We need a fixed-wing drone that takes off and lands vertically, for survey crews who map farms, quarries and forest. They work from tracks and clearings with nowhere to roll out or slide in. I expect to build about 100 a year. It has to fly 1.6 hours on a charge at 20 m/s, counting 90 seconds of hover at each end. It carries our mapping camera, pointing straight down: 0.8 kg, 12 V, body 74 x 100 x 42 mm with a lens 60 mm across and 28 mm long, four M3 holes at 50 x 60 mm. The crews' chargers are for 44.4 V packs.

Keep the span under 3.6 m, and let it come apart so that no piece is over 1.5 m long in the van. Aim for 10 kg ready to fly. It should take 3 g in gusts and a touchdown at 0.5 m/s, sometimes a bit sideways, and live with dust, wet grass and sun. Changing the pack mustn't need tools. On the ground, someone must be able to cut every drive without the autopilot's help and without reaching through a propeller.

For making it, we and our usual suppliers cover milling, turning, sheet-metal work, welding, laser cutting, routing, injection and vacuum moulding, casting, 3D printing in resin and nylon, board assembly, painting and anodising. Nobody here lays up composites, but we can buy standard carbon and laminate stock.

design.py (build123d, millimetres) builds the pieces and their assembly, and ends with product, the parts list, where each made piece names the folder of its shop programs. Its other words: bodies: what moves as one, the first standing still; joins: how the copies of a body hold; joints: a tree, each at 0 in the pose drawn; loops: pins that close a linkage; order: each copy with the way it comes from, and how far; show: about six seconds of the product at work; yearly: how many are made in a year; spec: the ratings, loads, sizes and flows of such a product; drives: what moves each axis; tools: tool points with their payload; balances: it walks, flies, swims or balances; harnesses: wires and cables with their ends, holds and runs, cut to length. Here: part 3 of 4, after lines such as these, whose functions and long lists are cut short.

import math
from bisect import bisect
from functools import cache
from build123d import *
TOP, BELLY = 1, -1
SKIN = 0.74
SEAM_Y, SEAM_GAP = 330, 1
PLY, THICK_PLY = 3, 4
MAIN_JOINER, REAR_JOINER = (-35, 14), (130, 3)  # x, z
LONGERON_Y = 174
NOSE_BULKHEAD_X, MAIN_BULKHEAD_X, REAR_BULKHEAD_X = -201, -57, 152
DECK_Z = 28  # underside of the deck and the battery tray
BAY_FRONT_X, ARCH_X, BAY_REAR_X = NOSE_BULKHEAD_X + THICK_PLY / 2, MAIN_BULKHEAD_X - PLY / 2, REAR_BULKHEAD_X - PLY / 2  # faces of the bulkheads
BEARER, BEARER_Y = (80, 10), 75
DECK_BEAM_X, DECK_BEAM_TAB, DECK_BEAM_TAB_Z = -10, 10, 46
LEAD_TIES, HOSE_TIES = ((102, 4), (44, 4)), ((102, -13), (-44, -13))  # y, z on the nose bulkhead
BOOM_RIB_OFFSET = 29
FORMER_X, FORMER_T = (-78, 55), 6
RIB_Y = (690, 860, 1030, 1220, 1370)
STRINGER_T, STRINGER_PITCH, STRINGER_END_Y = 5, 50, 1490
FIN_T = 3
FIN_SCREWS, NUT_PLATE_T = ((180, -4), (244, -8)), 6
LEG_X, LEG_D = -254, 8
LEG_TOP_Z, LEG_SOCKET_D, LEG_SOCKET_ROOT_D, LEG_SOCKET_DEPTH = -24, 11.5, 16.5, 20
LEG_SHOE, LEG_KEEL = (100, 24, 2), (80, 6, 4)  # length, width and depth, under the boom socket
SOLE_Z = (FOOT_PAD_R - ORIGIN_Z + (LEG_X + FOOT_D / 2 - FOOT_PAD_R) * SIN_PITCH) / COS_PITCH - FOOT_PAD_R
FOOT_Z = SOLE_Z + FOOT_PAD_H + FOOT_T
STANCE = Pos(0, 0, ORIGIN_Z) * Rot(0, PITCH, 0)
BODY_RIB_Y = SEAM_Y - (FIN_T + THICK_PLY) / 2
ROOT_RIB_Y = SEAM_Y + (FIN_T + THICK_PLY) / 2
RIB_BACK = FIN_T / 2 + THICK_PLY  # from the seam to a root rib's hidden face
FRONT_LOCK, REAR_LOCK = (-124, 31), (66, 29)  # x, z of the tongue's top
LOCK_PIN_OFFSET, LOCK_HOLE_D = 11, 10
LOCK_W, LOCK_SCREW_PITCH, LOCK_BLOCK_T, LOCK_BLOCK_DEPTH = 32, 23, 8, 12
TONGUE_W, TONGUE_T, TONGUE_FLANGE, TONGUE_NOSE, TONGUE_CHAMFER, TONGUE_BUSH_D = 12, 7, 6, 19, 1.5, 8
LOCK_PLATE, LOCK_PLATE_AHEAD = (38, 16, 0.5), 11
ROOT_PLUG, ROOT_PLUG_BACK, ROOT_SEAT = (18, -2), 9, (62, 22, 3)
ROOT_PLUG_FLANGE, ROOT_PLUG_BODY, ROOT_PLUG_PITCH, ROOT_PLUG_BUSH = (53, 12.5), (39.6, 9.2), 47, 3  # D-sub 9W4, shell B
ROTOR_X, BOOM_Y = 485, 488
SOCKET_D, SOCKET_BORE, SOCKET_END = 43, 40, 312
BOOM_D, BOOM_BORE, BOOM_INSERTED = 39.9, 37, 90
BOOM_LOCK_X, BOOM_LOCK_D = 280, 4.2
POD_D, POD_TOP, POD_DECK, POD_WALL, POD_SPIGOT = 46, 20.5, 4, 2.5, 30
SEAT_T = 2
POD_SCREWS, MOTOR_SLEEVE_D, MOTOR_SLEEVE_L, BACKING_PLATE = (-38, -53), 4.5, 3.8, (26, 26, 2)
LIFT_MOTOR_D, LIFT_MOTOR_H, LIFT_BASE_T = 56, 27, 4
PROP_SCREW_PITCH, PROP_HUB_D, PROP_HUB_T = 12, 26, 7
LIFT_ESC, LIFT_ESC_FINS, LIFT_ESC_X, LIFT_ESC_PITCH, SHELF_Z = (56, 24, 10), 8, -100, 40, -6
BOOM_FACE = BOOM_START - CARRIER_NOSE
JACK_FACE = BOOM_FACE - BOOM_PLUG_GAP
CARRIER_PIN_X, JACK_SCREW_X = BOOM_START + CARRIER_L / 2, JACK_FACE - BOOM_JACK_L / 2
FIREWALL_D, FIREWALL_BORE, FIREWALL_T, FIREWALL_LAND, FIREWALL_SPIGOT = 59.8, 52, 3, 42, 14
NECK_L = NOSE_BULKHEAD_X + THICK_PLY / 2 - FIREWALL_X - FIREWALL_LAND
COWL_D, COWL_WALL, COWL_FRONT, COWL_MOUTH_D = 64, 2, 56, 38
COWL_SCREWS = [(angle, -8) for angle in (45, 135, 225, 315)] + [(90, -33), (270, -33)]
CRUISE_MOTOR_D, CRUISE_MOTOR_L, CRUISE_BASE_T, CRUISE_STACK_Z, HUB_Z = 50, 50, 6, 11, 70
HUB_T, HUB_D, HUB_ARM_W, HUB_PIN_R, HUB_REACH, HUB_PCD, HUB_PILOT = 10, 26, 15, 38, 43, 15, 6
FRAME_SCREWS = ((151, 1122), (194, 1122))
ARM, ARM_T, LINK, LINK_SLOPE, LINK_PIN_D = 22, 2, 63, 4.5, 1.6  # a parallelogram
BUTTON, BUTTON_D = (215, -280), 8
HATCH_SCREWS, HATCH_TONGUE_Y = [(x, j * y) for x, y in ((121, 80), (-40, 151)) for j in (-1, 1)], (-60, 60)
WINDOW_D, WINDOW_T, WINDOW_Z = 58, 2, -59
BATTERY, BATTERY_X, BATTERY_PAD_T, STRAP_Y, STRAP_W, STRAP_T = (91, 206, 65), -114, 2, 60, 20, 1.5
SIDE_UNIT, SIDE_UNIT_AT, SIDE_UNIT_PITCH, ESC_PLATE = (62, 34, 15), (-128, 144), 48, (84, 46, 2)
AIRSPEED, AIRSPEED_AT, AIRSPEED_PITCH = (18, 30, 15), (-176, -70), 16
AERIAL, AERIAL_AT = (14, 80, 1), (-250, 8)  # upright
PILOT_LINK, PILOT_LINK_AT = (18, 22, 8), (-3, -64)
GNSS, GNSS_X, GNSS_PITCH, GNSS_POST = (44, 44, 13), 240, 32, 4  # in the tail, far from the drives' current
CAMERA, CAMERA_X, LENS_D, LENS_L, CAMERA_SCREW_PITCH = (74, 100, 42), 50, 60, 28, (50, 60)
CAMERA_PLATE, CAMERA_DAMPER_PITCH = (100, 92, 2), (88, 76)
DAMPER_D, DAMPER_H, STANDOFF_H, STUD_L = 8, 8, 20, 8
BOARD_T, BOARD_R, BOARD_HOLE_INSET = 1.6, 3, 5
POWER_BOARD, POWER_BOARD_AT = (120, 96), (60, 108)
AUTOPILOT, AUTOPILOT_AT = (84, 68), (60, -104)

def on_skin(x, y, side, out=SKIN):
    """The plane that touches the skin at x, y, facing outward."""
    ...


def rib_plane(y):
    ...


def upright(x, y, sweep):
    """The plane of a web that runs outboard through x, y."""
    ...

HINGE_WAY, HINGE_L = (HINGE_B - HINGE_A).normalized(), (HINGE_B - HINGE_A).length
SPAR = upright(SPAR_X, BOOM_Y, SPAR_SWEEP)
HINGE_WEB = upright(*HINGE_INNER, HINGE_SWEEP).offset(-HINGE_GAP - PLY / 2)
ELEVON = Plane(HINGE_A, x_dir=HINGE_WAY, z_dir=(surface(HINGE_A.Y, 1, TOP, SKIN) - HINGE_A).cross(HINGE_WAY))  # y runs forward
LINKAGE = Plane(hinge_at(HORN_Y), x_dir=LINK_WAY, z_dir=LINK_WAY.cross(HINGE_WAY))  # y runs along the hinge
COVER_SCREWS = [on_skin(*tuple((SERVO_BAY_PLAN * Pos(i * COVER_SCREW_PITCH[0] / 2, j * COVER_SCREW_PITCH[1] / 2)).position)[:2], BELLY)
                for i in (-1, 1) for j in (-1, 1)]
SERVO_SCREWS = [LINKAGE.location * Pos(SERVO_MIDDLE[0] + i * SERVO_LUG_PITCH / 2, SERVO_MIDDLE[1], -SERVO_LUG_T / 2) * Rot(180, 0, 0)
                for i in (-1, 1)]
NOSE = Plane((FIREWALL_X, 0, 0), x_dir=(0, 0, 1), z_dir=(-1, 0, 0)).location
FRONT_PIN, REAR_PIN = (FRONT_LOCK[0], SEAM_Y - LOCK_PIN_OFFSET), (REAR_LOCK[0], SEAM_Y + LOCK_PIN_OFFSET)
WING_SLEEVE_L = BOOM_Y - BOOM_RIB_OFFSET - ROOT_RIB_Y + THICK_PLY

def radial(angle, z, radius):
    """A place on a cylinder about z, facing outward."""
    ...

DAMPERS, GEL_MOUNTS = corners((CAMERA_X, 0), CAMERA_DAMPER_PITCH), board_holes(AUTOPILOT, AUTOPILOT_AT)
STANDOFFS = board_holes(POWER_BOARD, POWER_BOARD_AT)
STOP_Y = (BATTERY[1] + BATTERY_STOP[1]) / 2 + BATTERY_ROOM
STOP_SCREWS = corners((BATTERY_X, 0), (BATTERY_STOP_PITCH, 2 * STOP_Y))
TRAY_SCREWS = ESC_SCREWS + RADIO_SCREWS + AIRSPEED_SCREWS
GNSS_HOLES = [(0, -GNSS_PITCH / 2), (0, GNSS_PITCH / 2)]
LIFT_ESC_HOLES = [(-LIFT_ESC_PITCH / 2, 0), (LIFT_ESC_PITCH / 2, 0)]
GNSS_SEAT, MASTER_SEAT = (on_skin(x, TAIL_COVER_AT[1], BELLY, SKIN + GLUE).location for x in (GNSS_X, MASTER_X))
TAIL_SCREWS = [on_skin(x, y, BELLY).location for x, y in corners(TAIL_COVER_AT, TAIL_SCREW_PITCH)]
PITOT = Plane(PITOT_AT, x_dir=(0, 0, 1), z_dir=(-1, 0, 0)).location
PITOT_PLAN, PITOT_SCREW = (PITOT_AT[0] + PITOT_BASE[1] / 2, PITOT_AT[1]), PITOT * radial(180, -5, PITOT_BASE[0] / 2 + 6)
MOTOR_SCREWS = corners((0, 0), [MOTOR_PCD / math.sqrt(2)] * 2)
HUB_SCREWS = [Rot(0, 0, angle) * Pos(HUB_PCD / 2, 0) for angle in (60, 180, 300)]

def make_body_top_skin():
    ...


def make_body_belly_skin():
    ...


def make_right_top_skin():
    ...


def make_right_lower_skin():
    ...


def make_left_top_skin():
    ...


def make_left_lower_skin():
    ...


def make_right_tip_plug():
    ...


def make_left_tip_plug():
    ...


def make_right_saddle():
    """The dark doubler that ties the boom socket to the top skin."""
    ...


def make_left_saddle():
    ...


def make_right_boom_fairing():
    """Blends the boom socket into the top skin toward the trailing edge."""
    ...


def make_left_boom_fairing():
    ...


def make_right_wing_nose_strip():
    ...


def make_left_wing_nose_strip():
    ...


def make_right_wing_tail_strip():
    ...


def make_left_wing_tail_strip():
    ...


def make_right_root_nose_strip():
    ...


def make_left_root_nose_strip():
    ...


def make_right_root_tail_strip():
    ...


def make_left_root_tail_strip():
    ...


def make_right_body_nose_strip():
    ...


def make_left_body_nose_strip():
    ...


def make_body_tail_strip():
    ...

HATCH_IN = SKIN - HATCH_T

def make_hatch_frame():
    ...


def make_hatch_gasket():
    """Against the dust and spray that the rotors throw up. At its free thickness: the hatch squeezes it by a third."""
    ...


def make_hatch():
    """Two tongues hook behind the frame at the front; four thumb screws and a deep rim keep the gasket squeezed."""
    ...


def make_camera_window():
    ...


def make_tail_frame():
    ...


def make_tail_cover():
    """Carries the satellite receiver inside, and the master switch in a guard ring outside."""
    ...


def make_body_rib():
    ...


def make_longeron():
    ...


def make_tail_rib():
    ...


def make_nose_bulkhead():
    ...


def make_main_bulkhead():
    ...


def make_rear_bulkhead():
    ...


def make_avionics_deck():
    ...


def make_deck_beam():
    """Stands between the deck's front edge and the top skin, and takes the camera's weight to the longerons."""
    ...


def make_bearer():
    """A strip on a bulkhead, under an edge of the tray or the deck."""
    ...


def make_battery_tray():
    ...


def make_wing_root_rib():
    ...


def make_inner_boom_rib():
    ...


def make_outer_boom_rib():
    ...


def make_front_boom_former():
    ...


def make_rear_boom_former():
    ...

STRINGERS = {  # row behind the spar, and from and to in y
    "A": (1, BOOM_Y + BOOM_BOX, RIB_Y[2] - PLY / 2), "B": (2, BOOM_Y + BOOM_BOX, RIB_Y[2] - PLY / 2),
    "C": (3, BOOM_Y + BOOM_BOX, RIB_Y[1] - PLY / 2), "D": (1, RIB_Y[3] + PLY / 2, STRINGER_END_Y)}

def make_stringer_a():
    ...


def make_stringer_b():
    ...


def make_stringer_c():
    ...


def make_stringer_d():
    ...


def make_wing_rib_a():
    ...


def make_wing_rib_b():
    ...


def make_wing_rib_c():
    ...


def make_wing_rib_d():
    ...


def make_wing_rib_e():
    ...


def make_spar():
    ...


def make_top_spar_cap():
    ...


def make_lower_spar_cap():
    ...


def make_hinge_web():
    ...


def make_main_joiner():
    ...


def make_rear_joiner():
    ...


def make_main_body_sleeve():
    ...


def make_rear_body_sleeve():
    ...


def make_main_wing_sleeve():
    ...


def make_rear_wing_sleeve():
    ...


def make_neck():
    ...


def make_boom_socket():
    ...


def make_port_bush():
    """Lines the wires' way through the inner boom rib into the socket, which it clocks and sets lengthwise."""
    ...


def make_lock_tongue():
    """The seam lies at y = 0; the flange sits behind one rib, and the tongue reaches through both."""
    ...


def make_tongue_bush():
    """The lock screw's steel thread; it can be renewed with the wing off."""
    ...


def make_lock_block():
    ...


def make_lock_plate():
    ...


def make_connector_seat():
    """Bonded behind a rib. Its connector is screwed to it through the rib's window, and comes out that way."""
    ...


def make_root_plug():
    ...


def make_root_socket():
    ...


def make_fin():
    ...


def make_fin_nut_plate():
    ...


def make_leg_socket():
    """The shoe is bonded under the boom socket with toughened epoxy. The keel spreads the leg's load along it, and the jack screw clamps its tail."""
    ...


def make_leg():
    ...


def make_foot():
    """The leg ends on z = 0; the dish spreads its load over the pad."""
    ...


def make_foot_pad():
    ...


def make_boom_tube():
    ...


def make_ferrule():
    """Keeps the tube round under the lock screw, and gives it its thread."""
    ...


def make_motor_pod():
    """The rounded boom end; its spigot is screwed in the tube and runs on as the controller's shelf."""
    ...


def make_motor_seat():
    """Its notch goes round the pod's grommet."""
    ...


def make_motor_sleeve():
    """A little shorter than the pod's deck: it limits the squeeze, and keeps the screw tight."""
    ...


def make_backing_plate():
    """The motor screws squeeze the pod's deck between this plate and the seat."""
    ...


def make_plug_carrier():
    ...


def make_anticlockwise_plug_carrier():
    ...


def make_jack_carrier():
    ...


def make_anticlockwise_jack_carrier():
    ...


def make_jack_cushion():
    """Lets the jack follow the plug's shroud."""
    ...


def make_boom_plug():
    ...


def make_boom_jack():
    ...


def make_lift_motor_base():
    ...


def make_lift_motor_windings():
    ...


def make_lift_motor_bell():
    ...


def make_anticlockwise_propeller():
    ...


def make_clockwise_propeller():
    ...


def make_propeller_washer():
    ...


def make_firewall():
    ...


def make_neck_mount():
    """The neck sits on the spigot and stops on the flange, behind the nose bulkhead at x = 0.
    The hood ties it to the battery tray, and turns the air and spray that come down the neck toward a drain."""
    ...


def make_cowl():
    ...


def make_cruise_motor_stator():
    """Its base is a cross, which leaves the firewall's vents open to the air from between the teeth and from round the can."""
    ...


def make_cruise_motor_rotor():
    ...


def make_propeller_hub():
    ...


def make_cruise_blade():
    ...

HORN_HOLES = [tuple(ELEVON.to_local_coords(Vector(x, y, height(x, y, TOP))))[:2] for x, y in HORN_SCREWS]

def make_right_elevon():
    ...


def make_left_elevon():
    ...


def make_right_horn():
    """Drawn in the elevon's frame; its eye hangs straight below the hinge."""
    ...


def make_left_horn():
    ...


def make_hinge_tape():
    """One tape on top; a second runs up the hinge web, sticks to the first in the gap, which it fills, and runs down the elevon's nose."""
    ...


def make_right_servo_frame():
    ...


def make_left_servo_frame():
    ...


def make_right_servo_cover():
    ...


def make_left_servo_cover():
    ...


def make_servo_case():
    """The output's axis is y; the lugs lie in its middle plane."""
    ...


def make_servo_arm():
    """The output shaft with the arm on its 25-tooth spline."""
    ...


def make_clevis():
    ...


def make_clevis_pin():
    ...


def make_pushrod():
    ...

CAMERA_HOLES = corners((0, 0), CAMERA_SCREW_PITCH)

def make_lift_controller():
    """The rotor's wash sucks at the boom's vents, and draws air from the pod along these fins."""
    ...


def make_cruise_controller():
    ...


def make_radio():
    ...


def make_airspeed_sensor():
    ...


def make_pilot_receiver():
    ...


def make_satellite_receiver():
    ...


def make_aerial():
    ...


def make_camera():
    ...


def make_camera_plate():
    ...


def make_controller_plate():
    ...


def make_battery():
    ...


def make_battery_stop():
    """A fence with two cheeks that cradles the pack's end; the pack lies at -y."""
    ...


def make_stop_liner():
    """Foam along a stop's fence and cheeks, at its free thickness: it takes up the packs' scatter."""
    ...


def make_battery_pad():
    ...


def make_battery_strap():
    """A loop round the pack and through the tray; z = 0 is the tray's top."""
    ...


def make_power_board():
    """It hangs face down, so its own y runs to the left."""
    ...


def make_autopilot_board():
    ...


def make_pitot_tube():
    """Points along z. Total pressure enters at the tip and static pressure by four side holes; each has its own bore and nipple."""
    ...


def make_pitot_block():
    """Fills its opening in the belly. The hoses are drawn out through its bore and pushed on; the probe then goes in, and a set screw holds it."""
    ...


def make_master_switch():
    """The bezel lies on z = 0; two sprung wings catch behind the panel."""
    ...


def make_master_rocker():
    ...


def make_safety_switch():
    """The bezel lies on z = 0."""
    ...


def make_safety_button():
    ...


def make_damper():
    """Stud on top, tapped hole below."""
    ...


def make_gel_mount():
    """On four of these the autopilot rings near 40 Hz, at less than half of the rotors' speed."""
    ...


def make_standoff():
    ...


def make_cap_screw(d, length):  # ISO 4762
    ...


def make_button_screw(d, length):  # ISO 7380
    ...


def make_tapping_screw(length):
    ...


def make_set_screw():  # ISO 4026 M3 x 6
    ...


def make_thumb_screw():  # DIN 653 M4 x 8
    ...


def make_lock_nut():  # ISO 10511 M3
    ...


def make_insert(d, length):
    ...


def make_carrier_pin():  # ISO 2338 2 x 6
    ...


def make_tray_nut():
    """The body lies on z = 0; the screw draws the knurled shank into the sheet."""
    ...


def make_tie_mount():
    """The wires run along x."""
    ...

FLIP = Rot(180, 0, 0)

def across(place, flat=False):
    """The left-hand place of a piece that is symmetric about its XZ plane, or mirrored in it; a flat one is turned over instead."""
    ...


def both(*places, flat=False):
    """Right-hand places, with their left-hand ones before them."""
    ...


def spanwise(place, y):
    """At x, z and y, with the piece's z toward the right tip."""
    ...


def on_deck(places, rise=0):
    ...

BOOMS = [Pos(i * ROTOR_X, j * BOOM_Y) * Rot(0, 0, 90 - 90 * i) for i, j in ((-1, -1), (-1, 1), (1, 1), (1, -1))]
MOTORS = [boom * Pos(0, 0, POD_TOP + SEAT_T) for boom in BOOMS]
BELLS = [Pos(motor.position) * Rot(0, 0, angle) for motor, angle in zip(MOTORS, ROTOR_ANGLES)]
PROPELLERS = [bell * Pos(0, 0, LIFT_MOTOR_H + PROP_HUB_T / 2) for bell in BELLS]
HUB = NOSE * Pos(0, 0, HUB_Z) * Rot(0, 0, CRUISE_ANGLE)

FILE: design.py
BLADES = [HUB * Rot(0, 0, angle) * Pos(0, 0, HUB_T / 2) for angle in (0, 120, 240)]
LOCKS = [Pos(x, hand * SEAM_Y, z) * Rot(0, 0, 90 - 90 * hand * way) for hand in (-1, 1) for (x, z), way in ((FRONT_LOCK, -1), (REAR_LOCK, 1))]
ROOT_PLUGS = [Pos(ROOT_PLUG[0], hand * SEAM_Y, ROOT_PLUG[1]) * Rot(0, 0, 90 - 90 * hand) for hand in (-1, 1)]
LINKS = both(LINKAGE)
SERVOS = [LINKS[0] * Pos(-LINK, 0) * FLIP, LINKS[1] * Pos(-LINK, 0)]  # the left servo lies on its other side
ELEVONS = both(ELEVON)
BATTERY_Z = DECK_Z - BATTERY_PAD_T
STOPS = [Pos(BATTERY_X, 0, DECK_Z) * Rot(0, 0, turn) * Pos(0, STOP_Y) for turn in (180, 0)]
CAMERA_Z = DECK_Z - DAMPER_H - CAMERA_PLATE[2]
POWER_BOARD_Z, AUTOPILOT_Z = DECK_Z - STANDOFF_H, DECK_Z - DAMPER_H

if __name__ == "__main__":
    body_rib, longeron, root_rib = make_body_rib(), make_longeron(), make_wing_root_rib()
    inner_rib, outer_rib = make_inner_boom_rib(), make_outer_boom_rib()
    front_former, rear_former = make_front_boom_former(), make_rear_boom_former()
    rib_a, rib_b, rib_c, rib_d, rib_e = make_wing_rib_a(), make_wing_rib_b(), make_wing_rib_c(), make_wing_rib_d(), make_wing_rib_e()
    stringer_a, stringer_b, stringer_c, stringer_d = make_stringer_a(), make_stringer_b(), make_stringer_c(), make_stringer_d()
    spar, top_cap, lower_cap, hinge_web = make_spar(), make_top_spar_cap(), make_lower_spar_cap(), make_hinge_web()
    main_sleeve, rear_sleeve, boom_socket = make_main_wing_sleeve(), make_rear_wing_sleeve(), make_boom_socket()
    tongue, block, lock_plate = make_lock_tongue(), make_lock_block(), make_lock_plate()
    root_plug, root_socket, fin, nut_plate = make_root_plug(), make_root_socket(), make_fin(), make_fin_nut_plate()
    leg_socket, leg, foot, foot_pad = make_leg_socket(), make_leg(), make_foot(), make_foot_pad()
    tongue_bush, connector_seat, port_bush, backing_plate = make_tongue_bush(), make_connector_seat(), make_port_bush(), make_backing_plate()
    boom_tube, ferrule, pod, seat = make_boom_tube(), make_ferrule(), make_motor_pod(), make_motor_seat()
    plug_holder, jack_holder, boom_plug, boom_jack = make_plug_carrier(), make_jack_carrier(), make_boom_plug(), make_boom_jack()
    other_plug_holder, other_jack_holder = make_anticlockwise_plug_carrier(), make_anticlockwise_jack_carrier()
    cushion, carrier_pin, gel_mount, liner, thumb_screw = make_jack_cushion(), make_carrier_pin(), make_gel_mount(), make_stop_liner(), make_thumb_screw()
    base, windings, bell = make_lift_motor_base(), make_lift_motor_windings(), make_lift_motor_bell()
    clockwise, anticlockwise, washer = make_clockwise_propeller(), make_anticlockwise_propeller(), make_propeller_washer()
    controller, blade, tape, strap = make_lift_controller(), make_cruise_blade(), make_hinge_tape(), make_battery_strap()
    servo, arm, clevis, pin, pushrod = make_servo_case(), make_servo_arm(), make_clevis(), make_clevis_pin(), make_pushrod()
    damper, standoff, nut, insert, pad, stop = make_damper(), make_standoff(), make_lock_nut(), make_insert(4, 6), make_battery_pad(), make_battery_stop()
    bearer, tray_nut, tie_mount, motor_sleeve, pod_insert = make_bearer(), make_tray_nut(), make_tie_mount(), make_motor_sleeve(), make_insert(3, 5)
    tray_screw, motor_screw = make_button_screw(3, 20), make_button_screw(3, 12)
    m2_5x8, m3x5, m3x6, m3x8, m3x10, m4x8, m4x12 = (make_button_screw(*size) for size in ((2.5, 8), (3, 5), (3, 6), (3, 8), (3, 10), (4, 8), (4, 12)))
    m3x12, m3x16, m3x20, m5x16 = (make_cap_screw(*size) for size in ((3, 12), (3, 16), (3, 20), (5, 16)))
    short_tapping, middle_tapping, long_tapping = (make_tapping_screw(length) for length in (6.5, 9.5, 16))
    assembly = Compound(children=[
        Location() * make_body_top_skin(),  # Body top skin-1
        Location() * make_body_belly_skin(),  # Body belly skin-1
        Location() * make_left_body_nose_strip(),  # Left body nose strip-1
        Location() * make_right_body_nose_strip(),  # Right body nose strip-1
        Location() * make_body_tail_strip(),  # Body tail strip-1
        *[place * body_rib for place in both(rib_plane(BODY_RIB_Y), flat=True)],  # Body rib
        *[place * longeron for place in both(rib_plane(LONGERON_Y), flat=True)],  # Longeron
        rib_plane(0).location * make_tail_rib(),  # Tail rib-1
        Plane.YZ.offset(NOSE_BULKHEAD_X).location * make_nose_bulkhead(),  # Nose bulkhead-1
        Plane.YZ.offset(MAIN_BULKHEAD_X).location * make_main_bulkhead(),  # Main bulkhead-1
        Plane.YZ.offset(REAR_BULKHEAD_X).location * make_rear_bulkhead(),  # Rear bulkhead-1
        Pos(0, 0, DECK_Z + PLY / 2) * make_avionics_deck(),  # Avionics deck-1
        Pos(0, 0, DECK_Z + PLY / 2) * make_battery_tray(),  # Battery tray-1
        Plane.YZ.offset(DECK_BEAM_X).location * make_deck_beam(),  # Deck beam-1
        *[Plane.YZ.offset(x + i * THICK_PLY / 2).location * Pos(j * BEARER_Y, DECK_Z - BEARER[1] / 2) * bearer
          for x, i in ((BAY_FRONT_X, 1), (ARCH_X, -1), (BAY_REAR_X, -1)) for j in (-1, 1)],  # Bearer
        *[Plane.YZ.offset(BAY_FRONT_X).location * Pos(place) * tie_mount for place in LEAD_TIES + HOSE_TIES],  # Tie mount
        spanwise(MAIN_JOINER, 0) * make_main_body_sleeve(),  # Main body sleeve-1
        spanwise(REAR_JOINER, 0) * make_rear_body_sleeve(),  # Rear body sleeve-1
        spanwise(MAIN_JOINER, 0) * make_main_joiner(),  # Main joiner-1
        spanwise(REAR_JOINER, 0) * make_rear_joiner(),  # Rear joiner-1
        Location() * make_hatch_frame(),  # Hatch frame-1
        Location() * make_hatch_gasket(),  # Hatch gasket-1
        Location() * make_hatch(),  # Hatch-1
        *[on_skin(x, y, BELLY, HATCH_IN - 0.03).location * insert for x, y in HATCH_SCREWS],  # Hatch insert
        *[on_skin(x, y, BELLY).location * thumb_screw for x, y in HATCH_SCREWS],  # Hatch screw
        Pos(CAMERA_X, 0, WINDOW_Z + WINDOW_T / 2) * make_camera_window(),  # Camera window-1
        Location() * make_tail_frame(),  # Tail frame-1
        Location() * make_tail_cover(),  # Tail cover-1
        *[place * short_tapping for place in TAIL_SCREWS],  # Tail screw
        MASTER_SEAT * make_master_switch(),  # Master switch-1
        MASTER_SEAT * make_master_rocker(),  # Master rocker-1
        *[place * fin for place in both(rib_plane(SEAM_Y), flat=True)],  # Fin
        *[place * nut_plate for place in both(rib_plane(SEAM_Y - RIB_BACK - NUT_PLATE_T / 2), flat=True)],  # Fin nut plate
        *[place * m4x12 for place in both(*[spanwise(hole, SEAM_Y + FIN_T / 2) for hole in FIN_SCREWS])],  # Fin screw
        *[place * tongue for place in LOCKS],  # Lock tongue
        *[place * Pos(0, LOCK_PIN_OFFSET, -TONGUE_T / 2) * tongue_bush for place in LOCKS],  # Tongue bush

        *[place * block for place in LOCKS],  # Lock block
        *[place * spanwise((i * LOCK_SCREW_PITCH / 2, -TONGUE_T / 2), -FIN_T / 2) * m3x10 for place in LOCKS for i in (-1, 1)],  # Tongue screw
        *[place * spanwise((i * LOCK_SCREW_PITCH / 2, LOCK_BLOCK_T / 2), FIN_T / 2) * FLIP * m3x10 for place in LOCKS for i in (-1, 1)],  # Block screw
        *[place * Pos(0, LOCK_PIN_OFFSET, LOCK_BLOCK_T) * m5x16 for place in LOCKS],  # Lock screw
        *[place * lock_plate for place in both(on_skin(REAR_PIN[0] - LOCK_PLATE_AHEAD, REAR_PIN[1], TOP, SKIN + 0.3))],  # Lock plate
        *[place * root_plug for place in ROOT_PLUGS],  # Root plug
        *[place * Rot(0, 0, 180) * root_socket for place in ROOT_PLUGS],  # Root socket
        *[place * Rot(0, 0, turn) * spanwise((0, 0), -RIB_BACK - ROOT_SEAT[2] / 2) * connector_seat for place in ROOT_PLUGS for turn in (0, 180)],  # Connector seat
        *[place * Rot(0, 0, turn) * spanwise((i * ROOT_PLUG_PITCH / 2, 0), ROOT_PLUG_BUSH - RIB_BACK) * m2_5x8
          for place in ROOT_PLUGS for turn in (0, 180) for i in (-1, 1)],  # Connector screw

        Location() * make_left_top_skin(),  # Left top skin-1
        Location() * make_right_top_skin(),  # Right top skin-1
        Location() * make_left_lower_skin(),  # Left lower skin-1
        Location() * make_right_lower_skin(),  # Right lower skin-1
        Location() * make_left_tip_plug(),  # Left tip plug-1
        Location() * make_right_tip_plug(),  # Right tip plug-1
        Location() * make_left_wing_nose_strip(),  # Left wing nose strip-1
        Location() * make_right_wing_nose_strip(),  # Right wing nose strip-1
        Location() * make_left_wing_tail_strip(),  # Left wing tail strip-1
        Location() * make_right_wing_tail_strip(),  # Right wing tail strip-1
        Location() * make_left_root_nose_strip(),  # Left root nose strip-1
        Location() * make_right_root_nose_strip(),  # Right root nose strip-1
        Location() * make_left_root_tail_strip(),  # Left root tail strip-1
        Location() * make_right_root_tail_strip(),  # Right root tail strip-1
        Location() * make_left_saddle(),  # Left saddle-1
        Location() * make_right_saddle(),  # Right saddle-1
        Location() * make_left_boom_fairing(),  # Left boom fairing-1
        Location() * make_right_boom_fairing(),  # Right boom fairing-1
        *[place * root_rib for place in both(rib_plane(ROOT_RIB_Y), flat=True)],  # Wing root rib
        *[place * inner_rib for place in both(rib_plane(BOOM_Y - BOOM_RIB_OFFSET), flat=True)],  # Inner boom rib
        *[place * outer_rib for place in both(rib_plane(BOOM_Y + BOOM_RIB_OFFSET), flat=True)],  # Outer boom rib
        *[place * front_former for place in both(upright(FORMER_X[0], BOOM_Y, 0), flat=True)],  # Front boom former
        *[place * rear_former for place in both(upright(FORMER_X[1], BOOM_Y, 0), flat=True)],  # Rear boom former
        *[place * rib_a for place in both(rib_plane(RIB_Y[0]), flat=True)],  # Wing rib A
        *[place * rib_b for place in both(rib_plane(RIB_Y[1]), flat=True)],  # Wing rib B
        *[place * rib_c for place in both(rib_plane(RIB_Y[2]), flat=True)],  # Wing rib C
        *[place * rib_d for place in both(rib_plane(RIB_Y[3]), flat=True)],  # Wing rib D
        *[place * rib_e for place in both(rib_plane(RIB_Y[4]), flat=True)],  # Wing rib E
        *[Pos(STRINGERS["A"][0] * STRINGER_PITCH, 0) * place * stringer_a for place in both(SPAR, flat=True)],  # Stringer A
        *[Pos(STRINGERS["B"][0] * STRINGER_PITCH, 0) * place * stringer_b for place in both(SPAR, flat=True)],  # Stringer B
        *[Pos(STRINGERS["C"][0] * STRINGER_PITCH, 0) * place * stringer_c for place in both(SPAR, flat=True)],  # Stringer C
        *[Pos(STRINGERS["D"][0] * STRINGER_PITCH, 0) * place * stringer_d for place in both(SPAR, flat=True)],  # Stringer D
        *[place * spar for place in both(SPAR, flat=True)],  # Spar
        *[place * top_cap for place in both(SPAR, flat=True)],  # Top spar cap
        *[place * lower_cap for place in both(SPAR, flat=True)],  # Lower spar cap
        *[place * hinge_web for place in both(HINGE_WEB, flat=True)],  # Hinge web
        *[place * main_sleeve for place in both(spanwise(MAIN_JOINER, SEAM_Y + (FIN_T + WING_SLEEVE_L) / 2))],  # Main wing sleeve
        *[place * rear_sleeve for place in both(spanwise(REAR_JOINER, SEAM_Y + (FIN_T + WING_SLEEVE_L) / 2))],  # Rear wing sleeve
        *[Rot(0, 0, turn) * Pos(0, BOOM_Y) * boom_socket for turn in (180, 0)],  # Boom socket
        *[place * port_bush for place in both(spanwise((0, 0), BOOM_Y - BOOM_RIB_OFFSET - THICK_PLY / 2))],  # Port bush
        *[place * leg_socket for place in both(Pos(LEG_X, BOOM_Y))],  # Leg socket
        *[place * leg for place in both(Pos(LEG_X, BOOM_Y, (LEG_TOP_Z + FOOT_Z) / 2))],  # Leg
        *[place * foot for place in both(Pos(LEG_X, BOOM_Y, FOOT_Z))],  # Foot
        *[place * foot_pad for place in both(Pos(LEG_X, BOOM_Y, SOLE_Z))],  # Foot pad

        ELEVONS[0] * make_left_elevon(),  # Left elevon-1
        ELEVONS[1] * make_right_elevon(),  # Right elevon-1
        ELEVONS[0] * make_left_horn(),  # Left horn-1
        ELEVONS[1] * make_right_horn(),  # Right horn-1
        *[place * long_tapping for place in both(*[ELEVONS[1] * Pos(hole) for hole in HORN_HOLES])],  # Horn screw
        *[place * Pos(HINGE_L / 2, 0) * Rot(0, 0, turn) * tape for place, turn in zip(ELEVONS, (180, 0))],  # Hinge tape
        Location() * make_left_servo_frame(),  # Left servo frame-1
        Location() * make_right_servo_frame(),  # Right servo frame-1
        Location() * make_left_servo_cover(),  # Left servo cover-1
        Location() * make_right_servo_cover(),  # Right servo cover-1
        *[place * short_tapping for place in both(*[on_skin(x, y, TOP) for x, y in FRAME_SCREWS])],  # Frame screw
        *[place * short_tapping for place in both(*COVER_SCREWS)],  # Cover screw
        *[place * short_tapping for place in both(*SERVO_SCREWS)],  # Servo screw
        *[place * servo for place in SERVOS],  # Servo case
        *[place * Rot(0, turn, 0) * arm for place, turn in zip(SERVOS, (180, 0))],  # Servo arm
        *[place * Pos(-LINK / 2, 0, -ARM) * Rot(0, 90, 0) * pushrod for place in LINKS],  # Pushrod
        *[place * Pos(x, 0, -ARM) * Rot(0, 0, turn) * clevis for place in LINKS for x, turn in ((-LINK, 0), (0, 180))],  # Clevis
        *[place * spanwise((x, -ARM), 0) * pin for place in LINKS for x in (-LINK, 0)],  # Clevis pin

        *[place * boom_tube for place in BOOMS],  # Boom tube
        *[place * Pos(BOOM_LOCK_X - ROTOR_X, 0) * Rot(0, 90, 0) * ferrule for place in BOOMS],  # Ferrule
        *[place * Pos(BOOM_LOCK_X - ROTOR_X, 0, SOCKET_D / 2) * m4x8 for place in BOOMS],  # Boom screw
        *[place * Pos(BOOM_FACE, 0) * plug_holder for place in BOOMS[0::2]],  # Plug carrier
        *[place * Pos(BOOM_FACE, 0) * other_plug_holder for place in BOOMS[1::2]],  # Anticlockwise plug carrier
        *[place * Pos(CARRIER_PIN_X, 0, 0.2 - BOOM_D / 2) * carrier_pin for place in BOOMS],  # Carrier pin
        *[place * Pos(JACK_FACE, 0) * jack_holder for place in BOOMS[0::2]],  # Jack carrier
        *[place * Pos(JACK_FACE, 0) * other_jack_holder for place in BOOMS[1::2]],  # Anticlockwise jack carrier
        *[place * Pos(JACK_FACE, 0) * cushion for place in BOOMS],  # Jack cushion
        *[place * Pos(JACK_SCREW_X, 0, -SOCKET_D / 2 - shoe) * FLIP * middle_tapping
          for places, shoe in ((BOOMS[:2], LEG_SHOE[2]), (BOOMS[2:], 0)) for place in places],  # Jack screw
        *[place * Pos(BOOM_FACE, 0) * boom_plug for place in BOOMS],  # Boom plug
        *[place * Pos(JACK_FACE, 0) * boom_jack for place in BOOMS],  # Boom jack
        *[place * pod for place in BOOMS],  # Motor pod
        *[place * Pos(x, 0, 0.35 - BOOM_BORE / 2) * FLIP * pod_insert for place in BOOMS for x in POD_SCREWS],  # Pod insert
        *[place * Pos(x, 0, -BOOM_D / 2) * FLIP * m3x6 for place in BOOMS for x in POD_SCREWS],  # Pod screw
        *[place * Pos(x, y, POD_TOP - MOTOR_SLEEVE_L / 2) * motor_sleeve for place in BOOMS for x, y in MOTOR_SCREWS],  # Motor sleeve
        *[place * Pos(0, 0, POD_TOP - POD_DECK - BACKING_PLATE[2] / 2) * backing_plate for place in BOOMS],  # Backing plate
        *[place * Pos(LIFT_ESC_X, 0, SHELF_Z) * FLIP * controller for place in BOOMS],  # Lift controller
        *[place * Pos(LIFT_ESC_X + x, y, SHELF_Z - 2) * FLIP * m3x6 for place in BOOMS for x, y in LIFT_ESC_HOLES],  # Controller screw
        *[place * Pos(0, 0, -SEAT_T / 2) * seat for place in MOTORS],  # Motor seat
        *[place * base for place in MOTORS],  # Lift motor base
        *[place * windings for place in MOTORS],  # Lift motor windings
        *[place * bell for place in BELLS],  # Lift motor bell
        *[place * Pos(x, y, POD_TOP - POD_DECK - BACKING_PLATE[2]) * FLIP * motor_screw for place in BOOMS for x, y in MOTOR_SCREWS],  # Lift motor screw
        *[place * clockwise for place in PROPELLERS[0::2]],  # Clockwise propeller
        *[place * anticlockwise for place in PROPELLERS[1::2]],  # Anticlockwise propeller
        *[place * Pos(0, 0, PROP_HUB_T / 2 + 0.5) * washer for place in PROPELLERS],  # Propeller washer
        *[place * Pos(0, j * PROP_SCREW_PITCH / 2, PROP_HUB_T / 2 + 1) * m3x12 for place in PROPELLERS for j in (-1, 1)],  # Propeller screw

        NOSE * Pos(0, 0, -FIREWALL_LAND - NECK_L / 2) * make_neck(),  # Neck-1
        Pos(BAY_FRONT_X, 0) * make_neck_mount(),  # Neck mount-1
        NOSE * make_firewall(),  # Firewall-1
        NOSE * make_cowl(),  # Cowl-1
        *[NOSE * radial(angle, z, COWL_D / 2) * m3x6 for angle, z in COWL_SCREWS],  # Cowl screw
        NOSE * make_cruise_motor_stator(),  # Cruise motor stator-1
        HUB * Pos(0, 0, -HUB_Z) * make_cruise_motor_rotor(),  # Cruise motor rotor-1
        *[NOSE * Pos(x, y, -FIREWALL_T) * FLIP * m3x8 for x, y in MOTOR_SCREWS],  # Cruise motor screw
        HUB * make_propeller_hub(),  # Propeller hub-1
        *[HUB * hole * Pos(0, 0, HUB_T) * m3x16 for hole in HUB_SCREWS],  # Hub screw
        *[place * blade for place in BLADES],  # Cruise blade
        *[place * spanwise((HUB_PIN_R, 0), HUB_ARM_W / 2) * m3x20 for place in BLADES],  # Blade bolt
        *[place * spanwise((HUB_PIN_R, 0), -HUB_ARM_W / 2) * FLIP * nut for place in BLADES],  # Blade nut

        Pos(BATTERY_X, 0, BATTERY_Z) * make_battery(),  # Battery-1
        *[place * stop for place in STOPS],  # Battery stop
        *[place * liner for place in STOPS],  # Stop liner
        *[place * middle_tapping for place in on_deck(STOP_SCREWS, PLY)],  # Stop screw
        *[place * pad for place in both(Pos(BATTERY_X, STRAP_Y + 10, DECK_Z - BATTERY_PAD_T / 2))],  # Battery pad
        *[place * strap for place in both(Pos(BATTERY_X, STRAP_Y, DECK_Z + PLY))],  # Battery strap
        Pos(*SIDE_UNIT_AT, DECK_Z - ESC_PLATE[2] / 2) * make_controller_plate(),  # Controller plate-1
        Pos(*SIDE_UNIT_AT, DECK_Z - ESC_PLATE[2]) * make_cruise_controller(),  # Cruise controller-1
        across(Pos(*SIDE_UNIT_AT, DECK_Z)) * make_radio(),  # Radio-1
        Plane.YZ.offset(MAIN_BULKHEAD_X - (PLY + AERIAL[2]) / 2).location * Pos(AERIAL_AT) * make_aerial(),  # Aerial-1
        Pos(*AIRSPEED_AT, DECK_Z) * make_airspeed_sensor(),  # Airspeed sensor-1
        *[place * tray_nut for place in on_deck(TRAY_SCREWS, PLY)],  # Tray nut
        *[place * FLIP * tray_screw for place in on_deck(TRAY_SCREWS, -SIDE_UNIT[2])],  # Tray screw
        Location() * make_pitot_block(),  # Pitot block-1
        PITOT * make_pitot_tube(),  # Pitot tube-1
        PITOT_SCREW * pod_insert,  # Pitot insert-1
        PITOT_SCREW * make_set_screw(),  # Pitot screw-1
        Pos(*PILOT_LINK_AT, DECK_Z) * make_pilot_receiver(),  # Pilot receiver-1
        GNSS_SEAT * Pos(0, 0, -GNSS_POST) * make_satellite_receiver(),  # Satellite receiver-1
        *[GNSS_SEAT * Pos(hole) * m3x8 for hole in GNSS_HOLES],  # Receiver screw
        *[place * damper for place in on_deck(DAMPERS)],  # Damper
        *[place * gel_mount for place in on_deck(GEL_MOUNTS)],  # Gel mount
        *[place * standoff for place in on_deck(STANDOFFS)],  # Standoff
        *[place * nut for place in on_deck(DAMPERS + GEL_MOUNTS + STANDOFFS, PLY)],  # Deck nut
        Pos(CAMERA_X, 0, CAMERA_Z + CAMERA_PLATE[2] / 2) * make_camera_plate(),  # Camera plate-1
        Pos(CAMERA_X, 0, CAMERA_Z) * make_camera(),  # Camera-1
        *[Pos(CAMERA_X + x, y, DECK_Z - DAMPER_H) * m3x6 for x, y in CAMERA_HOLES],  # Camera screw
        Pos(*AUTOPILOT_AT, AUTOPILOT_Z) * FLIP * make_autopilot_board(),  # Autopilot board-1
        Pos(*POWER_BOARD_AT, POWER_BOARD_Z) * FLIP * make_power_board(),  # Power board-1
        *[Pos(x, y, z) * FLIP * m3x5 for places, z in ((DAMPERS, CAMERA_Z), (GEL_MOUNTS, AUTOPILOT_Z - BOARD_T)) for x, y in places],  # Damper screw
        *[Pos(x, y, POWER_BOARD_Z - BOARD_T) * FLIP * m3x8 for x, y in STANDOFFS],  # Board screw
        on_skin(*BUTTON, TOP).location * make_safety_switch(),  # Safety switch-1
        on_skin(*BUTTON, TOP).location * make_safety_button(),  # Safety button-1
    ])
    assembly.location = STANCE


# ================================================================ the product
def at(x, y, z, place=Location()):
    """A point of the aircraft, or of a place on it, as it stands on the floor."""
    return [round(v, 3) for v in (STANCE * place * Pos(x, y, z)).position]


def way(x, y, z, place=Location()):
    return [round(v, 6) for v in ((STANCE * place * Pos(x, y, z)).position - (STANCE * place).position).normalized()]


def family(names, material, finish):
    return {name: {"folder": name.lower().replace(" ", "_"), "material": material, "finish": finish} for name in names}


def handed(*names):
    return [f"{side} {name}" for name in names for side in SIDES]


def bought(name, material, finish, grams, **more):
    return {"bought": name, "material": material, "finish": finish, "grams": grams, **more}


def tapped(places, z0, z1, d=3, pitch=0.5, male=False):
    return [{"male": male, "d": d, "pitch": pitch, "from": [x, y, z0], "to": [x, y, z1]} for x, y in places]


def some(name, count, group=1):
    """The copies of a piece that make up the given group of `count`."""
    return [f"{name}-{count * (group - 1) + k + 1}" for k in range(count)]


def glued(first, *others):
    return [[first, other, "glue"] for other in others]


def put(copies, source=None, travel=30):
    return {"put": [copies] if isinstance(copies, str) else copies, **({"from": source, "travel": travel} if source else {})}


def driven(copies, places):
    return [put(copy, way(0, 0, 1, place), 25) for copy, place in zip(copies, places)]


def group(name, source, travel, *steps):
    return [{"group": name, "steps": list(steps)}, put(f"@{name}", source, travel)]


SIDES = {"Left": 1, "Right": 2}
SIDE_BOOMS = {1: (1, 4), 2: (2, 3)}  # front, rear
ROTORS = ("front left rotor", "front right rotor", "rear right rotor", "rear left rotor")
PROPELLER_COPIES = ("Clockwise propeller-1", "Anticlockwise propeller-1", "Clockwise propeller-2", "Anticlockwise propeller-2")
PLUG_CARRIERS = {1: "Plug carrier-1", 2: "Anticlockwise plug carrier-1", 3: "Plug carrier-2", 4: "Anticlockwise plug carrier-2"}
JACK_CARRIERS = {1: "Jack carrier-1", 2: "Anticlockwise jack carrier-1", 3: "Jack carrier-2", 4: "Anticlockwise jack carrier-2"}
WING_RIBS = [f"Wing rib {letter}" for letter in "ABCDE"]
WING_STRINGERS = [f"Stringer {letter}" for letter in STRINGERS]
WING_STRIPS = ("root nose strip", "root tail strip", "wing nose strip", "wing tail strip")
BODY_STRIPS = [*handed("body nose strip"), "Body tail strip"]
UP, DOWN, FORE, AFT, LEFT, RIGHT = way(0, 0, 1), way(0, 0, -1), way(-1, 0, 0), way(1, 0, 0), way(0, -1, 0), way(0, 1, 0)
OUTBOARD, INBOARD = {1: LEFT, 2: RIGHT}, {1: RIGHT, 2: LEFT}
LIFT_MOTOR = "brushless outrunner motor 5010, 200 KV, 12S, 25 A, shaft 4"
CRUISE_MOTOR = "brushless outrunner motor 4120, 160 KV, 12S, 25 A, shaft 6"
WING_SERVO = "digital wing servo 10 mm, steel gears, 6 V, 0.9 N m"
SAFETY_SWITCH = "lit push button 8 mm, momentary, red LED, 3.3 V"
MASTER_SWITCH = "sealed snap-in rocker switch for a 15 hole, unmarked, single pole, 1 A 60 V DC"
CLEVIS = "steel clevis with 1.6 pin, for 3 mm rod"
STUD = tapped([(0, 0)], 0, STUD_L, male=True)

PIECES = {
    **family(["Body top skin", "Body belly skin", *handed("top skin", "lower skin")], "ASA", "white plastic"),
    **family(["Body rib", "Longeron", "Tail rib", "Nose bulkhead", "Main bulkhead", "Rear bulkhead", "Avionics deck", "Deck beam", "Bearer", "Wing root rib",
              "Inner boom rib", "Outer boom rib", "Front boom former", "Rear boom former", *WING_RIBS, "Spar", "Hinge web"], "plywood", "plywood"),
    **family([*WING_STRINGERS, *handed(*WING_STRIPS), *BODY_STRIPS], "foam", "white plastic"),
    **family(["Main body sleeve", "Rear body sleeve", "Main wing sleeve", "Rear wing sleeve", "Boom tube", "Fin"], "phenolic laminate", "black plastic"),
    **family(["Boom socket", "Neck"], "phenolic laminate", "white paint"),
    **family(["Hatch", "Hatch frame", "Pitot block", "Battery stop", "Tail frame", "Tail cover", "Neck mount", "Port bush",
              *handed("tip plug", "servo frame", "servo cover", "horn", "boom fairing")], "PA12", "white plastic"),
    **family(["Motor pod", "Cowl", "Foot", "Plug carrier", "Jack carrier", "Anticlockwise plug carrier", "Anticlockwise jack carrier"], "PA12", "black plastic"),
    **family(["Leg socket", *handed("saddle")], "PA12", "dark grey plastic"),
    **family(handed("elevon"), "spruce", "white paint"),
    **family(["Battery tray"], "PC", "grey plastic"),
    **family(["Lock tongue", "Lock block", "Propeller hub", "Propeller washer"], "aluminium 6061-T6", "black anodised"),
    **family(["Firewall", "Ferrule", "Motor seat", "Backing plate", "Connector seat", "Fin nut plate", "Lock plate", "Camera plate", "Controller plate"],
             "aluminium 6061-T6", "aluminium"),
    **family(["Power board", "Autopilot board"], "FR4", "green"),
    "Main joiner": bought("roll-wrapped carbon tube 25 x 22, cut to 932 and chamfered", "carbon fibre", "black plastic", 160),
    "Rear joiner": bought("roll-wrapped carbon tube 12 x 10, cut to 932 and chamfered", "carbon fibre", "black plastic", 50),
    "Top spar cap": bought("pultruded carbon strip 8 x 1, cut to 1107", "carbon fibre", "black plastic", 14),
    "Lower spar cap": bought("pultruded carbon strip 8 x 1, cut to 1106", "carbon fibre", "black plastic", 14),
    "Leg": bought("pultruded carbon rod 8, cut to 165.5", "carbon fibre", "dark grey plastic", 12),
    "Pushrod": bought("pultruded carbon rod 3, cut to 41", "carbon fibre", "black plastic", 0.5),
    "Foot pad": bought("self-adhesive EVA foam bumper 40 x 25, 15 N/mm", "foam", "black rubber", 3),
    "Stop liner": bought("self-adhesive foam tape 12 x 3", "foam", "dark grey plastic", 0.5),
    "Jack cushion": bought("soft neoprene tube 20 x 17, cut to 10", "rubber CR", "black rubber", 1),
    "Camera window": bought("anti-reflection coated optical glass disc 58 x 2", "glass", "clear", 13),
    "Pitot tube": bought("pitot-static probe 4 x 75 with two hose nipples", "aluminium", "aluminium", 5),
    "Tongue bush": bought("self-locking threaded bush M5 in M8 x 6.5", "stainless steel", "stainless steel", 1.4,
                          threads=[*tapped([(0, 0)], -3.25, 3.25, 5, 0.8), *tapped([(0, 0)], -3.25, 3.25, TONGUE_BUSH_D, 1.25, male=True)]),
    "Hatch screw": bought("knurled thumb screw M4 x 8, low, head 16 x 3.5", "steel", "zinc steel", 6, threads=tapped([(0, 0)], 0, -8, 4, 0.7, male=True)),
    "Clevis": bought(CLEVIS, "steel", "zinc steel", 2.5),
    "Clevis pin": bought(CLEVIS, "steel", "zinc steel", 0.1),
    "Hinge tape": bought("aramid hinge tape 0.2, strips 14 and 18 wide", "fabric", "#f1efe2 plastic", 4, flexible=True),
    "Hatch gasket": bought("self-adhesive foam tape 6 x 1.5", "foam", "dark grey plastic", 1),
    "Battery pad": bought("self-adhesive non-slip pad 2 mm", "foam", "black rubber", 2),
    "Battery strap": bought("hook-and-loop strap 20 x 400", "fabric", "black plastic", 9, flexible=True),
    "Lift motor base": bought(LIFT_MOTOR, "aluminium 7075", "black anodised", 25, threads=tapped(MOTOR_SCREWS, 0, LIFT_BASE_T)),
    "Lift motor windings": bought(LIFT_MOTOR, "copper on silicon steel", "copper", 85),
    "Lift motor bell": bought(LIFT_MOTOR, "aluminium and steel", "black anodised", 70,
                              threads=tapped([(0, -PROP_SCREW_PITCH / 2), (0, PROP_SCREW_PITCH / 2)], LIFT_MOTOR_H, LIFT_MOTOR_H - 5.4)),
    "Clockwise propeller": bought("carbon propeller 18 x 6.1 CW", "carbon fibre", "#3b4248 plastic", 34),
    "Anticlockwise propeller": bought("carbon propeller 18 x 6.1 CCW", "carbon fibre", "#3b4248 plastic", 34),
    "Lift controller": bought("brushless speed controller 40 A, 12S, opto-isolated input, finned heat sink", "aluminium", "black anodised", 45,
                              threads=tapped(LIFT_ESC_HOLES, 0, -6)),
    "Cruise motor stator": bought(CRUISE_MOTOR, "copper on silicon steel", "copper", 175, threads=tapped(MOTOR_SCREWS, 0, CRUISE_BASE_T)),
    "Cruise motor rotor": bought(CRUISE_MOTOR, "aluminium and steel", "black anodised", 125,
                                 threads=tapped([tuple(hole.position)[:2] for hole in HUB_SCREWS], HUB_Z, HUB_Z - 8)),
    "Cruise blade": bought("carbon folding propeller blade 15 x 10, 8 mm root", "carbon fibre", "black plastic", 11),
    "Cruise controller": bought("brushless speed controller 60 A, 12S, opto-isolated input", "aluminium", "black anodised", 65),
    "Servo case": bought(WING_SERVO, "aluminium", "black anodised", 25),
    "Servo arm": bought(WING_SERVO, "aluminium", "aluminium", 3),
    "Root plug": bought("D-sub connector 9W4 with float bushes, 40 A power contacts, plug", "PA6", "black plastic", 18),
    "Root socket": bought("D-sub connector 9W4 with float bushes, 40 A power contacts, socket", "PA6", "black plastic", 18),
    "Boom plug": bought("polarised power and signal connector 2 + 2, 30 A, 60 A peak, plug", "PA6", "yellow plastic", 5),
    "Boom jack": bought("polarised power and signal connector 2 + 2, 30 A, 60 A peak, socket with 450 mm leads", "PA6", "yellow plastic", 6),
    "Battery": bought("semi-solid lithium battery pack 12S, 44.4 V, 15 Ah, 5C, 10C for 10 s, with 80 A slow fuse, protection board, thermistor and AS150 lead",
                      "lithium polymer", "blue plastic", 2600),
    "Camera": bought("mapping camera, full frame, 35 mm lens, 12 V 6 W", "aluminium", "black plastic", 750, threads=tapped(CAMERA_HOLES, 0, -6)),
    "Radio": bought("telemetry radio modem 900 MHz, 5 V 4 W", "aluminium", "aluminium", 35),
    "Aerial": bought("self-adhesive dipole aerial 900 MHz with coax lead", "FR4", "black plastic", 3),
    "Airspeed sensor": bought("air data module with differential and static pressure sensors, I2C, 5 V 0.05 W", "ABS", "black plastic", 8),
    "Satellite receiver": bought("GNSS receiver with compass, 5 V 0.7 W", "ABS", "dark grey plastic", 35, threads=tapped(GNSS_HOLES, 0, -6)),
    "Pilot receiver": bought("remote control receiver 2.4 GHz with built-in aerial, serial, 5 V 0.5 W", "ABS", "black plastic", 4),
    "Master switch": bought(MASTER_SWITCH, "PA6", "black plastic", 2),
    "Master rocker": bought(MASTER_SWITCH, "PA6", "black plastic", 0.5),
    "Safety switch": bought(SAFETY_SWITCH, "PA6", "white plastic", 2),
    "Safety button": bought(SAFETY_SWITCH, "PC", "#a01828 plastic", 0.3),
    "Damper": bought("rubber buffer mount 8 x 8 M3, stud and tapped hole", "rubber", "black rubber", 2, threads=STUD + tapped([(0, 0)], -DAMPER_H, 4 - DAMPER_H)),
    "Gel mount": bought("silicone gel mount 8 x 8 M3, 0.5 N/mm, stud and tapped hole", "silicone", "blue plastic", 1.5,
                        threads=STUD + tapped([(0, 0)], -DAMPER_H, 4 - DAMPER_H)),
    "Standoff": bought("nylon standoff M3 x 20, male-female", "PA6", "white plastic", 0.7, threads=STUD + tapped([(0, 0)], -STANDOFF_H, 8 - STANDOFF_H)),
    "Motor sleeve": bought("brass spacer sleeve 4.5 x 3.2 x 3.8", "brass", "brass", 0.3),
    "Tray nut": bought("broaching nut M3 with knurled shank, for a 4.2 hole", "steel", "zinc steel", 0.3, threads=tapped([(0, 0)], -1.5, 1.5)),
    "Tie mount": bought("self-adhesive cable tie mount 13 x 13", "PA6", "white plastic", 0.4),
    "Hatch insert": {"bought": "INSERT M4x6"},
    "Carrier pin": {"bought": "ISO2338 2x6"},
    **{name: {"bought": "INSERT M3x5"} for name in ("Pod insert", "Pitot insert")},
    # Screws into metal have a nylon locking patch, which their standard names don't say
    **{name: {"bought": "ISO10511 M3"} for name in ("Deck nut", "Blade nut")},
    **{name: {"bought": size, "finish": "blackened steel"} for name, size in (
        ("Lock screw", "ISO4762 M5x16"), ("Boom screw", "ISO7380 M4x8"), ("Hub screw", "ISO4762 M3x16"), ("Blade bolt", "ISO4762 M3x20"))},
    **{name: {"bought": size, "finish": "stainless steel"} for size, names in (
        ("ISO7380 M2.5x8", ["Connector screw"]), ("ISO7380 M3x5", ["Damper screw"]), ("ISO7380 M3x6", ["Cowl screw", "Camera screw", "Pod screw", "Controller screw"]),
        ("ISO7380 M3x8", ["Cruise motor screw", "Receiver screw", "Board screw"]), ("ISO7380 M3x20", ["Tray screw"]),
        ("ISO7380 M3x10", ["Tongue screw", "Block screw"]), ("ISO7380 M3x12", ["Lift motor screw"]),
        ("ISO7380 M4x12", ["Fin screw"]), ("ISO4026 M3x6", ["Pitot screw"]), ("ISO4762 M3x12", ["Propeller screw"]),
        ("TAPPING 2.2x6.5", ["Frame screw", "Cover screw", "Servo screw", "Tail screw"]),
        ("TAPPING 2.2x9.5", ["Stop screw", "Jack screw"]), ("TAPPING 2.2x16", ["Horn screw"])) for name in names},
}


def body_joins():
    # Inserts are heat-set, not pressed; aerial, pilot receiver, gasket, liners, pads and tie mounts stick by their own backing
    # The bonded frame is varnished, and the skins' gaps round neck and boom sockets are filled with sealant; neither is drawn
    webs = [*some("Body rib", 2), *some("Longeron", 2), "Tail rib-1", "Nose bulkhead-1", "Main bulkhead-1", "Rear bulkhead-1", *[f"{name}-1" for name in BODY_STRIPS]]
    crossing = ["Main bulkhead-1", "Rear bulkhead-1", "Main body sleeve-1", "Rear body sleeve-1"]
    joins = [*glued("Body top skin-1", *webs, "Deck beam-1", "Safety switch-1"), *glued("Body belly skin-1", *webs, "Body top skin-1", "Hatch frame-1", "Pitot block-1", "Tail frame-1"),
             *glued("Neck-1", "Nose bulkhead-1", "Firewall-1"), *glued("Tail rib-1", "Rear bulkhead-1"), *glued("Camera window-1", "Hatch-1"),
             *glued("Neck mount-1", "Neck-1", "Nose bulkhead-1", "Battery tray-1"), *glued("Pilot receiver-1", "Avionics deck-1"), ["Master switch-1", "Tail cover-1", "snap"],
             *glued("Aerial-1", "Main bulkhead-1"), *glued("Hatch gasket-1", "Hatch frame-1"), *glued("Battery tray-1", *some("Battery pad", 2)),
             *[[copy, "Hatch frame-1", "press"] for copy in some("Hatch insert", 4)], *[[copy, "Battery tray-1", "press"] for copy in some("Tray nut", 6)],
             ["Pitot insert-1", "Pitot block-1", "press"], *glued("Deck beam-1", "Avionics deck-1"), *glued("Nose bulkhead-1", *some("Tie mount", 4))]
    for k, (bulkhead, floor) in enumerate((("Nose", "Battery tray"), ("Main", "Battery tray"), ("Rear", "Avionics deck")), 1):
        joins += [join for bearer in some("Bearer", 2, k) for join in glued(bearer, f"{bulkhead} bulkhead-1", f"{floor}-1")]
    for n in (1, 2):
        joins += glued(f"Longeron-{n}", *crossing, "Nose bulkhead-1", "Avionics deck-1", "Deck beam-1", "Battery tray-1")
        joins += glued(f"Body rib-{n}", *crossing, f"Fin nut plate-{n}", f"Connector seat-{2 * n - 1}") + glued(f"Stop liner-{n}", f"Battery stop-{n}")
    return joins


def wing_joins(side, n):
    ribs = [f"{name}-{n}" for name in ("Wing root rib", "Inner boom rib", "Outer boom rib", *WING_RIBS)]
    formers = [f"Front boom former-{n}", f"Rear boom former-{n}"]
    stringers = [f"{name}-{n}" for name in WING_STRINGERS]
    inside = [*ribs, *stringers, *[f"{side} {name}-1" for name in WING_STRIPS], f"Hinge web-{n}", f"{side} tip plug-1", f"{side} servo frame-1"]
    return [*glued(f"{side} top skin-1", *inside, f"Top spar cap-{n}", f"{side} saddle-1", f"{side} boom fairing-1", f"Lock plate-{n}", f"Hinge tape-{n}"),
            *glued(f"{side} lower skin-1", *inside, f"Lower spar cap-{n}", f"{side} top skin-1"),
            *glued(f"Spar-{n}", *ribs, f"Top spar cap-{n}", f"Lower spar cap-{n}"),
            *[join for rib in ribs[:2] for join in glued(rib, f"Main wing sleeve-{n}", f"Rear wing sleeve-{n}")],
            *[join for rib in ribs[1:3] for join in glued(rib, *formers)],
            *glued(f"Boom socket-{n}", *formers, f"Spar-{n}", f"{side} saddle-1", f"{side} boom fairing-1", f"Leg socket-{n}"),
            *glued(f"Port bush-{n}", f"Inner boom rib-{n}"), *glued(f"Connector seat-{2 * n}", f"Wing root rib-{n}"), *glued(f"Foot pad-{n}", f"Foot-{n}"),
            *glued(f"Leg-{n}", f"Leg socket-{n}", f"Foot-{n}"), *glued(f"Pushrod-{n}", *some("Clevis", 2, n)),
            *glued(f"Hinge tape-{n}", f"{side} elevon-1", f"Hinge web-{n}"), *[[*pair, "press"] for pair in zip(some("Clevis pin", 2, n), some("Clevis", 2, n))]]


def boom_joins(k):
    return [*glued(f"Boom tube-{k}", f"Ferrule-{k}", PLUG_CARRIERS[k]), *[[copy, f"Motor pod-{k}", "press"] for copy in some("Pod insert", 2, k)],
            *glued(PLUG_CARRIERS[k], f"Boom plug-{k}", f"Carrier pin-{k}"), *glued(f"Jack cushion-{k}", f"Boom jack-{k}", JACK_CARRIERS[k])]


def joint_face_steps(rib, connector, seat, tongue, block, hidden_side, seam_side):
    return [put(rib), put([f"Lock tongue-{tongue}", f"Lock block-{block}", f"Connector seat-{seat}"], hidden_side, 40),
            put(f"Tongue bush-{tongue}", UP), put(connector, seam_side),
            put([*some("Tongue screw", 2, tongue), *some("Block screw", 2, block), *some("Connector screw", 2, seat)], seam_side)]

def body_steps():
    steps = [
        put("Avionics deck-1"), put([*some("Damper", 4), *some("Gel mount", 4), *some("Standoff", 4), "Pilot receiver-1"], DOWN), put(some("Deck nut", 12), UP),
        put(["Autopilot board-1", "Power board-1"], DOWN), put([*some("Damper screw", 4, 2), *some("Board screw", 4)], DOWN),
        put("Deck beam-1", UP), put("Longeron-1", LEFT),
        *group("tray", RIGHT, 30, put("Battery tray-1"), put(["Controller plate-1", "Radio-1", "Airspeed sensor-1", *some("Battery pad", 2), *some("Battery stop", 2)], DOWN),
               put(["Cruise controller-1", *some("Stop liner", 2)], DOWN), put([*some("Tray nut", 6), *some("Stop screw", 4)], UP), put(some("Tray screw", 6), DOWN)),
        *group("nose", RIGHT, 30, put("Nose bulkhead-1"), put("Neck-1", FORE), put("Neck mount-1", AFT, 45)),
        put("Longeron-2", RIGHT), put(["Main bulkhead-1", "Rear bulkhead-1"], UP, 140),
        put(some("Bearer", 6), DOWN, 60), put(some("Tie mount", 4), AFT, 10), put("Tail rib-1", AFT), put("Aerial-1", FORE)]
    for side, n in SIDES.items():
        steps += group(f"{side} body rib", OUTBOARD[n], 50,
                       *joint_face_steps(f"Body rib-{n}", f"Root socket-{n}", 2 * n - 1, 2 * n, 2 * n - 1, INBOARD[n], OUTBOARD[n]),
                       put(f"Fin nut plate-{n}", INBOARD[n]))
    steps += [
        put(["Main body sleeve-1", "Rear body sleeve-1"], RIGHT, 680),
        *group("cruise drive", FORE, 40, put("Firewall-1"), put(["Cruise motor stator-1", "Cruise motor rotor-1"], FORE), put(some("Cruise motor screw", 4), AFT, 70)),
        *group("body top", UP, 120, put("Body top skin-1"), put(["Safety switch-1", "Safety button-1"], way(*on_skin(*BUTTON, TOP).z_dir))),
        *group("belly", DOWN, 120, put("Hatch frame-1"), *driven(some("Hatch insert", 4), [on_skin(x, y, BELLY).location for x, y in HATCH_SCREWS]),
               put("Hatch gasket-1", DOWN), put("Body belly skin-1", DOWN, 90), put(["Pitot block-1", "Tail frame-1"], UP, 60),
               put([f"{name}-1" for name in BODY_STRIPS], UP, 60)),
        put("Pitot insert-1", DOWN), put("Pitot tube-1", FORE, 40), put("Pitot screw-1", DOWN),
        *group("tail cover", way(0, 0, 1, GNSS_SEAT), 40, put("Tail cover-1"), put(["Master switch-1", "Master rocker-1"], way(0, 0, 1, MASTER_SEAT)),
               put("Satellite receiver-1", way(0, 0, -1, GNSS_SEAT)), put(some("Receiver screw", 2), way(0, 0, 1, GNSS_SEAT))),
        *driven(some("Tail screw", 4), TAIL_SCREWS),
        put("Cowl-1", FORE, 120), *driven(some("Cowl screw", 6), [NOSE * radial(angle, z, 0) for angle, z in COWL_SCREWS])]
    for n in (1, 2):
        steps += [put(f"Fin-{n}", OUTBOARD[n]), put(some("Fin screw", 2, n), OUTBOARD[n])]
    return steps + [put(["Main joiner-1", "Rear joiner-1"], RIGHT, 820)]


def jack_steps(k, mouth):
    return [*group(f"jack {k}", mouth, 130, put(f"Boom jack-{k}"), put(f"Jack cushion-{k}", mouth), put(JACK_CARRIERS[k], mouth)), put(f"Jack screw-{k}", DOWN)]
